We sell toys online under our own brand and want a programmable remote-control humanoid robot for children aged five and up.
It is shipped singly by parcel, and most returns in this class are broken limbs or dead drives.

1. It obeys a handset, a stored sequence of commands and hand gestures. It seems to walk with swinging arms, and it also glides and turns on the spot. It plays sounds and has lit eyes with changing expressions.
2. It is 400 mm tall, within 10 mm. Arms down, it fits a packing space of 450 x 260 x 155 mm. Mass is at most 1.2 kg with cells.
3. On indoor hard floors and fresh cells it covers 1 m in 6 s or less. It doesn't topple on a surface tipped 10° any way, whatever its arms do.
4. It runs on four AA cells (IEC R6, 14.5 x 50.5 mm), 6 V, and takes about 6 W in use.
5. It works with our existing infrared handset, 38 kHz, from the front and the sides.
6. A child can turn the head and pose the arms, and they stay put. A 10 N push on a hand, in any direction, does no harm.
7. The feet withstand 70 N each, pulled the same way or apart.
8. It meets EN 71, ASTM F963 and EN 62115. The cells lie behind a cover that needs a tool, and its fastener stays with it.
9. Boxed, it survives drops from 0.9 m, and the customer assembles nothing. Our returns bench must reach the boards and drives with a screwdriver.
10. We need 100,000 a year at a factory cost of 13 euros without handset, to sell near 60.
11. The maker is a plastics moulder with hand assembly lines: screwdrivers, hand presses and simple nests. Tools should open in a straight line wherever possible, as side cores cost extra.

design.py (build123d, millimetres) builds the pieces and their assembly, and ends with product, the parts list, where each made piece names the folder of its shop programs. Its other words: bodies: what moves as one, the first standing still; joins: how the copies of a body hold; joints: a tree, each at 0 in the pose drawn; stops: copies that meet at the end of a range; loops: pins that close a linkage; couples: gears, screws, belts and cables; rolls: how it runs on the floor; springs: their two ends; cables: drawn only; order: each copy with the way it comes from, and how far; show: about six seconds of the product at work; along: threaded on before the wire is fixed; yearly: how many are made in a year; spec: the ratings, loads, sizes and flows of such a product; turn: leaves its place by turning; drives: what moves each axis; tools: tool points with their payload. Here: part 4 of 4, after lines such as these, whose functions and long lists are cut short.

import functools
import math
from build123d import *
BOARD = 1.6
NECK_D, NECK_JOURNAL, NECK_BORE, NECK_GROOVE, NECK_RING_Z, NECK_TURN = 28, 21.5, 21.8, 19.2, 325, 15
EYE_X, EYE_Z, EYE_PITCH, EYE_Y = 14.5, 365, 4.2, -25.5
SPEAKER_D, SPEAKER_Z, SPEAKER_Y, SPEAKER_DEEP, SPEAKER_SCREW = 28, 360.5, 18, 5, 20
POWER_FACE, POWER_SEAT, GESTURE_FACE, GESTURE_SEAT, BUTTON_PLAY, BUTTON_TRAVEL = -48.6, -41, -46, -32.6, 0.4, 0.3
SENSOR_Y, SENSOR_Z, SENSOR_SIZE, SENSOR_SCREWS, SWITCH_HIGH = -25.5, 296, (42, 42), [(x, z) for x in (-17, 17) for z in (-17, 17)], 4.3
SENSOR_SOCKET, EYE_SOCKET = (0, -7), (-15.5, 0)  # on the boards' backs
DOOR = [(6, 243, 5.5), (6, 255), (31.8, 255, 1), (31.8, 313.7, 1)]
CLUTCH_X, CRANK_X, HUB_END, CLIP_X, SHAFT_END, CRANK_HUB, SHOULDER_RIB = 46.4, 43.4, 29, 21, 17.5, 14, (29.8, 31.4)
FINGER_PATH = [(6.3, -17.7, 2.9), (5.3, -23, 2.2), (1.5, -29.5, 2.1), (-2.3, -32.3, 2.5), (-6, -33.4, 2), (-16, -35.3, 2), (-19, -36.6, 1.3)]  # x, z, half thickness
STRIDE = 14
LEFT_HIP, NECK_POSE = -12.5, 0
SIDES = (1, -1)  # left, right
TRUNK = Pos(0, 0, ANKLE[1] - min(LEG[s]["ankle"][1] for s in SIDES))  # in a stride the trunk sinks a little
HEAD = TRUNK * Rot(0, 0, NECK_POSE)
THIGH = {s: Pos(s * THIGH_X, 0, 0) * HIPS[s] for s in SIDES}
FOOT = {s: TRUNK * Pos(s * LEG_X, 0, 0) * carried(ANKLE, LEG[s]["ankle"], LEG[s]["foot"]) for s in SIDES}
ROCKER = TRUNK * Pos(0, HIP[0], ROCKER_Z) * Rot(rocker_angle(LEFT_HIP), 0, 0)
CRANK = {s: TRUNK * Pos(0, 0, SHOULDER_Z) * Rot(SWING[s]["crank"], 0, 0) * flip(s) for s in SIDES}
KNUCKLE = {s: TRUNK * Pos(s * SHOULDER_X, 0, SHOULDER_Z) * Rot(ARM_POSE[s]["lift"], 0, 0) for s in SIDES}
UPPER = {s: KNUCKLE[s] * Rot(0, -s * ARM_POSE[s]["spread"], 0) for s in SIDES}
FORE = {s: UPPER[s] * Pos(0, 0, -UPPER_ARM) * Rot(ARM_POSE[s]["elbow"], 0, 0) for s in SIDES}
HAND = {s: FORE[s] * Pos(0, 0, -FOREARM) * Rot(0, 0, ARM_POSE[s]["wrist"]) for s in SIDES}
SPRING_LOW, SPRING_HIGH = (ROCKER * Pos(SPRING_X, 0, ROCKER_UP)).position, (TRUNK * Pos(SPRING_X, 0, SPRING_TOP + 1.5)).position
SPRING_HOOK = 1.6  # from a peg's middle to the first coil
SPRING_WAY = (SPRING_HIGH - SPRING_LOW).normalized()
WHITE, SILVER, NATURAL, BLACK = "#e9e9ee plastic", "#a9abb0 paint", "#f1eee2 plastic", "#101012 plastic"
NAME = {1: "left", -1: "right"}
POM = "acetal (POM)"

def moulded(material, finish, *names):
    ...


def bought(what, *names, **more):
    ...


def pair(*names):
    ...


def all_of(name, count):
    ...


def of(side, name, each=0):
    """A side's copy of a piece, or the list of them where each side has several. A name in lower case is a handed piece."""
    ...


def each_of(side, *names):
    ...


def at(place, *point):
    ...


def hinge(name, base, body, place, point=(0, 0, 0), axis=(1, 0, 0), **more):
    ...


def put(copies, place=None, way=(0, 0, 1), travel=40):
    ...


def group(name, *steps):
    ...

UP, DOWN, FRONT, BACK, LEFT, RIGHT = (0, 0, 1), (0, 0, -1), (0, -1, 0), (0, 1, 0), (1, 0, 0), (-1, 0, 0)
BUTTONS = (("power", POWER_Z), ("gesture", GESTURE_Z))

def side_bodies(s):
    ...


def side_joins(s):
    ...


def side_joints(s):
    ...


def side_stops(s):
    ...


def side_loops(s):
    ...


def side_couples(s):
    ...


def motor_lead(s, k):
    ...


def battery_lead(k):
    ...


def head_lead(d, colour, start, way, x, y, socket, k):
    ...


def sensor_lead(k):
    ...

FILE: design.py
def drive_order(s):
    n, foot = NAME[s] + " ", FOOT[s]
    train = [put(each_of(s, "Motor", "Motor shaft")), put(of(s, "Motor pinion"), foot, LEFT), *[put(of(s, name), foot, BACK) for name in ("First gear", "Second gear")],
             put(of(s, "Gear pin", 2), foot, LEFT), put("@" + n + "axle", foot, BACK)]
    wheels = [put(copy, foot, way, 20) for name in ("Wheel", "Tyre") for copy, way in zip(of(s, name, 2), (LEFT, RIGHT))]
    return [group(n + "axle", put(of(s, "Axle")), put(of(s, "Axle gear"), foot, LEFT), *wheels), group(n + "train", *train),
            group(n + "gearbox", put(of(s, "Sole")), put("@" + n + "train", foot), put(of(s, "Gearbox cover"), foot), put(of(s, "Gearbox screw", 3), foot))]


def leg_order(s):
    """A leg is built in its outer shells, where each lever goes on its pins in plain view; the motor's lead is laid in before the inner shells close it."""
    n, foot, thigh, inside, outside = NAME[s] + " ", FOOT[s], THIGH[s], (-s, 0, 0), (s, 0, 0)
    screws = of(s, "Sole screw", 4)
    outer_screws, inner_screws = (screws[:2], screws[2:])[::s]

    def laid_in(*names):
        return [put(each_of(s, name), foot, inside, 70) for name in names]

    return [group(n + "side", put(of(s, "foot outer")), put(each_of(s, "Ankle pin", "Lever pin", "Roller pin"), foot, inside, 70), *laid_in("Roller"),
                  put("@" + n + "gearbox", foot, DOWN), put(outer_screws, foot, DOWN), *laid_in("shin outer", "Link pin", "Ankle lever"), put(of(s, "thigh outer"), thigh, outside, 70),
                  *laid_in("Knee pin", "Knee lever", "Leg link", "shin inner", ("Shin screw", 2), "foot inner", ("Foot screw", 2)), put(inner_screws, foot, DOWN), *laid_in("thigh inner", ("Thigh screw", 3)),
                  *[put(cap, foot, way) for cap, way in zip(of(s, "Ankle cap", 2), (LEFT, RIGHT))], *[put(cap, thigh, way) for cap, way in zip(of(s, "Knee cap", 2), (outside, inside))],
                  put(of(s, "Toe band"), foot, (0, -1, 1)), put(of(s, "Heel panel"), foot, BACK), put(of(s, "Knee plate"), thigh, FRONT), *laid_in("pelvis", "Arm rod", "Hip crank", "Hip screw"))]


def arm_order(s):
    n, upper, fore, hand, knuckle, inside, outside = NAME[s] + " ", UPPER[s], FORE[s], HAND[s], KNUCKLE[s], (-s, 0, 0), (s, 0, 0)
    halves = of(s, "Knuckle half", 2)[::s]
    return [group(n + "hand", put(of(s, "Hand")), put(of(s, "Cuff"), hand, outside), put(of(s, "palm"), hand, inside), put(of(s, "Hand screw"), hand, inside), put(of(s, "Thumb"), hand, inside),
                  put(of(s, "Wrist O-ring"), hand, UP, 15)),
            group(n + "knuckle", put(halves[0]), *[put(copy, upper, FRONT) for copy in (each_of(s, "Knuckle pin", "Shoulder O-ring"), halves[1])]),
            group(n + "arm", put(of(s, "Upper arm back")), *[put(copy, upper, FRONT) for copy in ("@" + n + "knuckle", *each_of(s, "Elbow O-ring", "Upper arm front"))],
                  put(of(s, "Arm screw", 2), upper, BACK), put(each_of(s, "Shoulder ring", "Shoulder stud"), upper, FRONT),
                  put(of(s, "Forearm inner"), fore, inside, 50), put("@" + n + "hand", fore, outside, 60), put(of(s, "Forearm outer"), fore, outside, 50), put(of(s, "Forearm screw", 2), fore, inside),
                  put(each_of(s, "Forearm trim", "Elbow cap"), fore, outside), put(of(s, "Elbow disc"), fore, inside, 10),
                  put(of(s, "Shoulder crank"), knuckle, inside), put(of(s, "Clutch spring"), knuckle, inside), put(of(s, "Clip"), knuckle, UP, 20),
                  *[put(of(s, name), knuckle, inside, 9) for name in ("Crank washer", "Crank screw")])]


def for_sides(listing):
    return [item for s in SIDES for item in listing(s)]


CONTACTS = [*all_of("Bridge contact", 2), "Top contact-1", "Plus contact-1", "Minus contact-1"]

product = {
    "name": "Programmable remote-control humanoid toy, 400 mm",
    "yearly": 100000,
    "pieces": {
        **moulded("ABS", WHITE, "Trunk front", "Trunk back", "Chest plate", "Gesture button", "Battery door", "Head front", "Head back", "Speaker clamp", "Upper arm front", "Upper arm back",
                  "Forearm outer", "Forearm inner", "Hand", "Thumb", "Leg link", "Sole", "Gearbox cover",
                  *pair("pelvis", "palm", "thigh outer", "thigh inner", "shin outer", "shin inner", "foot outer", "foot inner")),
        **moulded("ABS", SILVER, "Chest surround", "Head band", "Ear", "Shoulder ring", "Shoulder stud", "Forearm trim", "Elbow cap", "Cuff", "Knee plate", "Toe band", "Heel panel", *pair("fairing", "hip plate")),
        **{name: {"folder": "joint_cap", "material": "ABS", "finish": SILVER} for name in ("Knee cap", "Ankle cap")},
        **moulded("ABS", "#4a4b4f plastic", "Elbow disc"), **moulded("ABS", "#1c8fd0 plastic", "Power button"), **moulded("ABS", BLACK, "Light mask"),
        **moulded("PC", BLACK, "Visor", "Emitter window", "Receiver window"),  # smoked; it passes red and infrared light
        **moulded(POM, NATURAL, "Hip crank", "Rocker", "Arm rod", "Shoulder crank", "Knee lever", "Ankle lever", "Motor pinion", "First gear", "Second gear", "Axle gear", "Wheel", "Roller"),
        **moulded("PC-ABS", WHITE, "Knuckle half"),
        **moulded("TPE", "black rubber", "Tyre", "Sensor boot"),
        **moulded("FR4", "green", "Main board", "Sensor board", "Eye board"),
        **moulded("spring steel", "steel", "Clutch spring", "Centring spring"),
        **moulded("cold-heading steel C10C", "nickel", "Axle"),
        **bought("TAPPING 2.6x8", "Trunk screw", "Door screw", "Plate screw", "Board screw", "Head screw", "Eye screw", "Mask screw", "Speaker screw", "Arm screw", "Forearm screw", "Hand screw",
                 "Thigh screw", "Shin screw", "Foot screw", "Sole screw", "Gearbox screw"),
        **bought("TAPPING 2.6x6", "Crank screw"), **bought("TAPPING 2.6x12", "Pelvis screw", "Hip screw"), **bought("TAPPING 2.6x16", "Fairing screw"),
        **bought("retaining washer for a 2.6 screw, 5 x 0.5", "Door washer", material="PA6", finish=NATURAL),  # its lips grip the thread and keep the screw in the door; drawn with a plain bore
        **bought("push-on clip for a 3 mm peg", "Spring keeper", material="spring steel", finish="blackened steel", flexible=True),
        **bought("self-adhesive foam pad 7 x 1.5", "Speaker pad", material="foam", finish="black rubber"),
        **bought("ISO7089 M2.5", "Crank washer"), **bought("DIN6799 8", "Clip"),
        **bought("ISO2338 2x14", "Gear pin"), **bought("ISO2338 3x24", "Lever pin", "Link pin"), **bought("ISO2338 3x30", "Roller pin"), **bought("ISO2338 3x45", "Knee pin", "Ankle pin"),
        **bought("ISO2338 4x100", "Hip pin"), **bought("ISO2338 4x120", "Hip axle"), **bought("ISO2338 6x45", "Knuckle pin"),
        **bought("ORING 7.5x1.5", "Shoulder O-ring", "Elbow O-ring"), **bought("ORING 8x1.5", "Wrist O-ring"), **bought("ORING 19x1.5", "Neck ring"), **bought("CELL AA", "Cell", grams=23),
        **bought("DC motor 130, 6 V, 9000 rpm, 1 mNm, 1.3 A stall, knurled shaft, suppressed", "Motor", material="mild steel S235", finish="zinc steel", grams=17),
        **bought("DC motor 130, 6 V, 9000 rpm, 1 mNm, 1.3 A stall, knurled shaft, suppressed", "Motor shaft", material="steel C45", finish="steel"),
        **bought("tactile switch 6 x 6 x 4.3, 12 V 50 mA", "Switch body", "Switch plunger", material="PA6", finish=BLACK, grams=0.15),
        **bought("loudspeaker 28 mm, 8 ohm 0.5 W", "Speaker", material="mild steel S235", finish="zinc steel", grams=6),
        **bought("AA battery contact, double, dome and spring", "Bridge contact", material="spring steel", finish="nickel", grams=1.3, flexible=True, set=True),
        **bought("AA battery contact, double, spring and dome", "Top contact", material="spring steel", finish="nickel", grams=1.3, flexible=True, set=True),
        **bought("AA battery contact, single, dome", "Plus contact", material="steel DC01", finish="nickel", grams=0.5, set=True),
        **bought("AA battery contact, single, spring", "Minus contact", material="spring steel", finish="nickel", grams=0.8, flexible=True, set=True)},
    "bodies": {
        "left foot": side_bodies(1)["left foot"],
        "trunk": [*[f"{name}-1" for name in ("Trunk front", "Trunk back", "Chest surround", "Chest plate", "Receiver window", "Sensor boot", "Sensor board", "Main board", "Battery door", "Door screw", "Door washer",
                                             "Centring spring", "Spring keeper", "Hip pin", *pair("fairing", "pelvis"))], *CONTACTS,
                  *[copy for name, count in (("Trunk screw", 3), ("Fairing screw", 2), ("Pelvis screw", 3), ("Plate screw", 2), ("Emitter window", 2), ("Switch body", 2), ("Board screw", 8), ("Cell", 4))
                    for copy in all_of(name, count)]],
        "head": ["Head front-1", "Head back-1", "Visor-1", "Head band-1", "Eye board-1", "Light mask-1", "Speaker-1", "Speaker pad-1", "Speaker clamp-1", "Neck ring-1",
                 *[copy for name in ("Head screw", "Ear", "Eye screw", "Mask screw", "Speaker screw") for copy in all_of(name, 2)]],
        **{f"{name} button": [f"{name.title()} button-1", f"Switch plunger-{k + 1}"] for k, (name, _) in enumerate(BUTTONS)},
        "rocker": ["Rocker-1"], **side_bodies(1), **side_bodies(-1)},
    "joins": [["Chest surround-1", "Trunk front-1", "glue"], ["Receiver window-1", "Trunk front-1", "glue"], ["Head band-1", "Head back-1", "glue"], ["Visor-1", "Head front-1", "glue"],
              ["Speaker pad-1", "Speaker-1", "glue"], ["Spring keeper-1", "Trunk back-1", "clamp"], ["Hip axle-1", "Left thigh outer-1", "press"],
              *[[contact, "Trunk back-1", "stake"] for contact in CONTACTS], *for_sides(side_joins)],
    # Knees, ankles, links, rods, arm swings, the right hip and the rocker have no range of their own: the loops make them follow the left hip.
    "joints": [*for_sides(side_joints), hinge("neck", "trunk", "head", HEAD, (0, 0, NECK_RING_Z), UP, range=[-NECK_TURN - NECK_POSE, NECK_TURN - NECK_POSE], holds_by=["Neck ring-1", "Trunk back-1"]),
               *[{"name": f"{name} button", "type": "slide", "on": "trunk", "moves": f"{name} button", "at": at(TRUNK, 0, SENSOR_Y - SWITCH_HIGH, z), "axis": BACK, "range": [-BUTTON_PLAY, BUTTON_TRAVEL]} for name, z in BUTTONS],
               hinge("rocker", "trunk", "rocker", ROCKER)],
    "stops": [*[{"joint": "neck", "at": way * NECK_TURN - NECK_POSE, "between": ["Head front-1", "Trunk front-1"]} for way in SIDES],
              *[{"joint": "left hip", "at": way * STRIDE - LEFT_HIP, "between": ["Rocker-1", shell]} for way, shell in ((1, "Trunk front-1"), (-1, "Trunk back-1"))],
              *[stop for k, (name, _) in enumerate(BUTTONS) for stop in ({"joint": f"{name} button", "at": -BUTTON_PLAY, "between": [f"{name.title()} button-1", "Trunk front-1"]},
                                                                        {"joint": f"{name} button", "at": BUTTON_TRAVEL, "between": [f"Switch plunger-{k + 1}", f"Switch body-{k + 1}"]})],
              *for_sides(side_stops)],
    "loops": for_sides(side_loops),
    "couples": for_sides(side_couples),
    "springs": [{"copy": "Centring spring-1", "from": ["rocker", list(SPRING_LOW + SPRING_WAY * SPRING_HOOK)], "to": ["trunk", list(SPRING_HIGH - SPRING_WAY * SPRING_HOOK)]},
                *[{"copy": of(s, "Clutch spring"), "from": [f"{NAME[s]} knuckle", at(CRANK[s], CLIP_X, 0, 0)], "to": [f"{NAME[s]} crank", at(CRANK[s], HUB_END, 0, 0)]} for s in SIDES]],
    "rolls": {"along": FRONT, "wheels": [wheel for s in SIDES for wheel in ([f"{NAME[s]} axle", *of(s, "Tyre", 2)], [f"{NAME[s]} roller", of(s, "Roller")])]},
    # Each motor gives 1 mNm at 9000 rpm and 1.4 mNm at its driver's limit of 0.6 A; the gears pass 65% of it. Pulsed in turn, the two push one foot ahead of the other.
    # The controller ramps them up and lets them coast. If the robot still rocks back, the heel skids land after 1.5 degrees and take the weight off the tyres.
    "drives": [{"joint": f"{NAME[s]} axle", "by": each_of(s, "Motor", "Motor shaft"), "rated": 0.04, "peak": 0.053, "speed": 900} for s in SIDES],
    "tools": [{"on": of(s, "Hand"), "at": at(HAND[s], s * FINGER_PATH[-1][0], 0, FINGER_PATH[-1][1]), "payload_kg": 0} for s in SIDES],  # the fingers are fixed, and carry no rated load
    # Rails: VBAT, 6 V from four AA cells through a 1.5 A resettable fuse, a MOSFET against reversed cells and a MOSFET that switches all off; 3V3, 250 mA from an MCP1703 on the main board.
    # Left and right motor: a bridge each of a DRV8847 on VBAT, which limits it to 0.6 A; the controller reads both shunts and stops a motor that stays at the limit for a second.
    # Their two 26 AWG leads run through shin, thigh and the hollow hip. Speaker: an LM386 on VBAT, 0.3 W, two leads through the neck.
    # Eyes: a 74HC595 on the eye board, a two-core and a three-core cable through the neck. Infrared receiver, emitters and both buttons: controller pins, a three-core and a four-core cable.
    # The power button switches VBAT on, and the controller holds it on until the next press or its watchdog; while it is down, the button itself shuts both bridges.
    # Each lead has a plug of its own size at the board and 40 mm of slack, so that the chest and the soles come off; plugs and slack aren't drawn
    "cables": [*[motor_lead(s, k) for s in SIDES for k in SIDES], *[battery_lead(k) for k in SIDES], *[sensor_lead(k) for k in SIDES],
               *[head_lead(1.6, "grey", (EYE_SOCKET[0], EYE_Y + BOARD + 0.5, EYE_Z + EYE_SOCKET[1] + 1.2 * k), BACK, 4.5, -4, "eyes", k) for k in SIDES],
               *[head_lead(0.9, "yellow", (4 * k, SPEAKER_Y + 2.2, SPEAKER_Z - 10), FRONT, 5.8, 1.5, "speaker", k) for k in SIDES]],
    "order": [
        *for_sides(drive_order), *for_sides(arm_order), *for_sides(leg_order),
        group("legs", put("@left side"), put(["Hip pin-1", "Hip axle-1"], TRUNK, RIGHT, 130), put("Rocker-1", TRUNK, RIGHT), put("@right side", TRUNK, RIGHT, 130),
              put(all_of("Pelvis screw", 3), TRUNK, RIGHT, 90), *[put(of(s, "hip plate"), TRUNK, (s, 0, 0)) for s in SIDES]),
        group("eyes", put("Light mask-1"), put("Eye board-1", HEAD, BACK), put(all_of("Eye screw", 2), HEAD, BACK)),
        group("back of the head", put("Head back-1"), *[put(copy, HEAD, FRONT) for copy in ("Speaker-1", "Speaker pad-1", "Speaker clamp-1", all_of("Speaker screw", 2))]),
        group("head", put("Head front-1"), *[put(copy, HEAD, BACK, 50) for copy in ("@eyes", all_of("Mask screw", 2), "@back of the head", all_of("Head screw", 2), "Head band-1")],
              put("Visor-1", HEAD, FRONT), put("Ear-1", HEAD, LEFT), put("Ear-2", HEAD, RIGHT), put("Neck ring-1", HEAD, DOWN, 15)),
        group("sensors", put("Sensor board-1"), *[put(each_of(s, "Switch body", "Switch plunger"), TRUNK, FRONT, 15) for s in SIDES]),
        group("chest", put("Trunk front-1"), *[put(copy, TRUNK, FRONT) for copy in ([*all_of("Emitter window", 2), "Receiver window-1"], "Chest surround-1", "Chest plate-1")],
              *[put(copy, TRUNK, BACK, 60) for copy in (all_of("Plate screw", 2), ["Power button-1", "Gesture button-1"], "Sensor boot-1", "@sensors", "Main board-1", all_of("Board screw", 8))]),
        # The back lies in a nest that also bears the limbs. They go in one by one, and each rod is then clipped on its crank.
        put("Trunk back-1"), put(CONTACTS, TRUNK, BACK), *[put(limb, TRUNK, FRONT, 160) for limb in ("@left arm", "@legs", "@right arm")],
        put("Centring spring-1", TRUNK, FRONT, 60), put("Spring keeper-1", TRUNK, FRONT, 60),
        put("@head", TRUNK, FRONT, 90), put("@chest", TRUNK, FRONT, 160), put(all_of("Trunk screw", 3), TRUNK, BACK, 70),
        put(["Left fairing-1", "Right fairing-1"], TRUNK, UP, 90), put(all_of("Fairing screw", 2), TRUNK, BACK, 70), put(all_of("Cell", 4), TRUNK, BACK),
        put("Door washer-1", TRUNK, BACK), {**put("Battery door-1", TRUNK, BACK), "turn": {"at": at(TRUNK, 0, 49.3, DOOR[-1][1]), "axis": LEFT, "angle": 8}}, put("Door screw-1", TRUNK, BACK)],
    "show": [{"move": {"power button": BUTTON_TRAVEL}, "seconds": 0.2}, {"light": True, "move": {"power button": 0}, "seconds": 0.2},
             *[{"move": {"left hip": hip, "roll": roll}, "seconds": 0.7} for hip, roll in ((25, 0), (0, 72), (25, 72), (12.5, 108))],
             {"move": {"neck": 14, "left shoulder": -95, "left spread": 25, "left elbow": 40, "left wrist": 80, "right shoulder": -40, "right spread": 40, "right elbow": 60, "right wrist": -80}, "seconds": 1.2},
             {"move": {"neck": -14, "roll": 0}, "seconds": 1},
             {"move": {"neck": 0, "left hip": 0, **{f"{NAME[s]} {joint}": 0 for s in SIDES for joint in ("shoulder", "spread", "elbow", "wrist")}}, "seconds": 1}],
    "spec": {"grams": 992, "volts": 6, "watts": 6, "size": [None, None, 400]},  # 900 g, and 92 g of cells
}
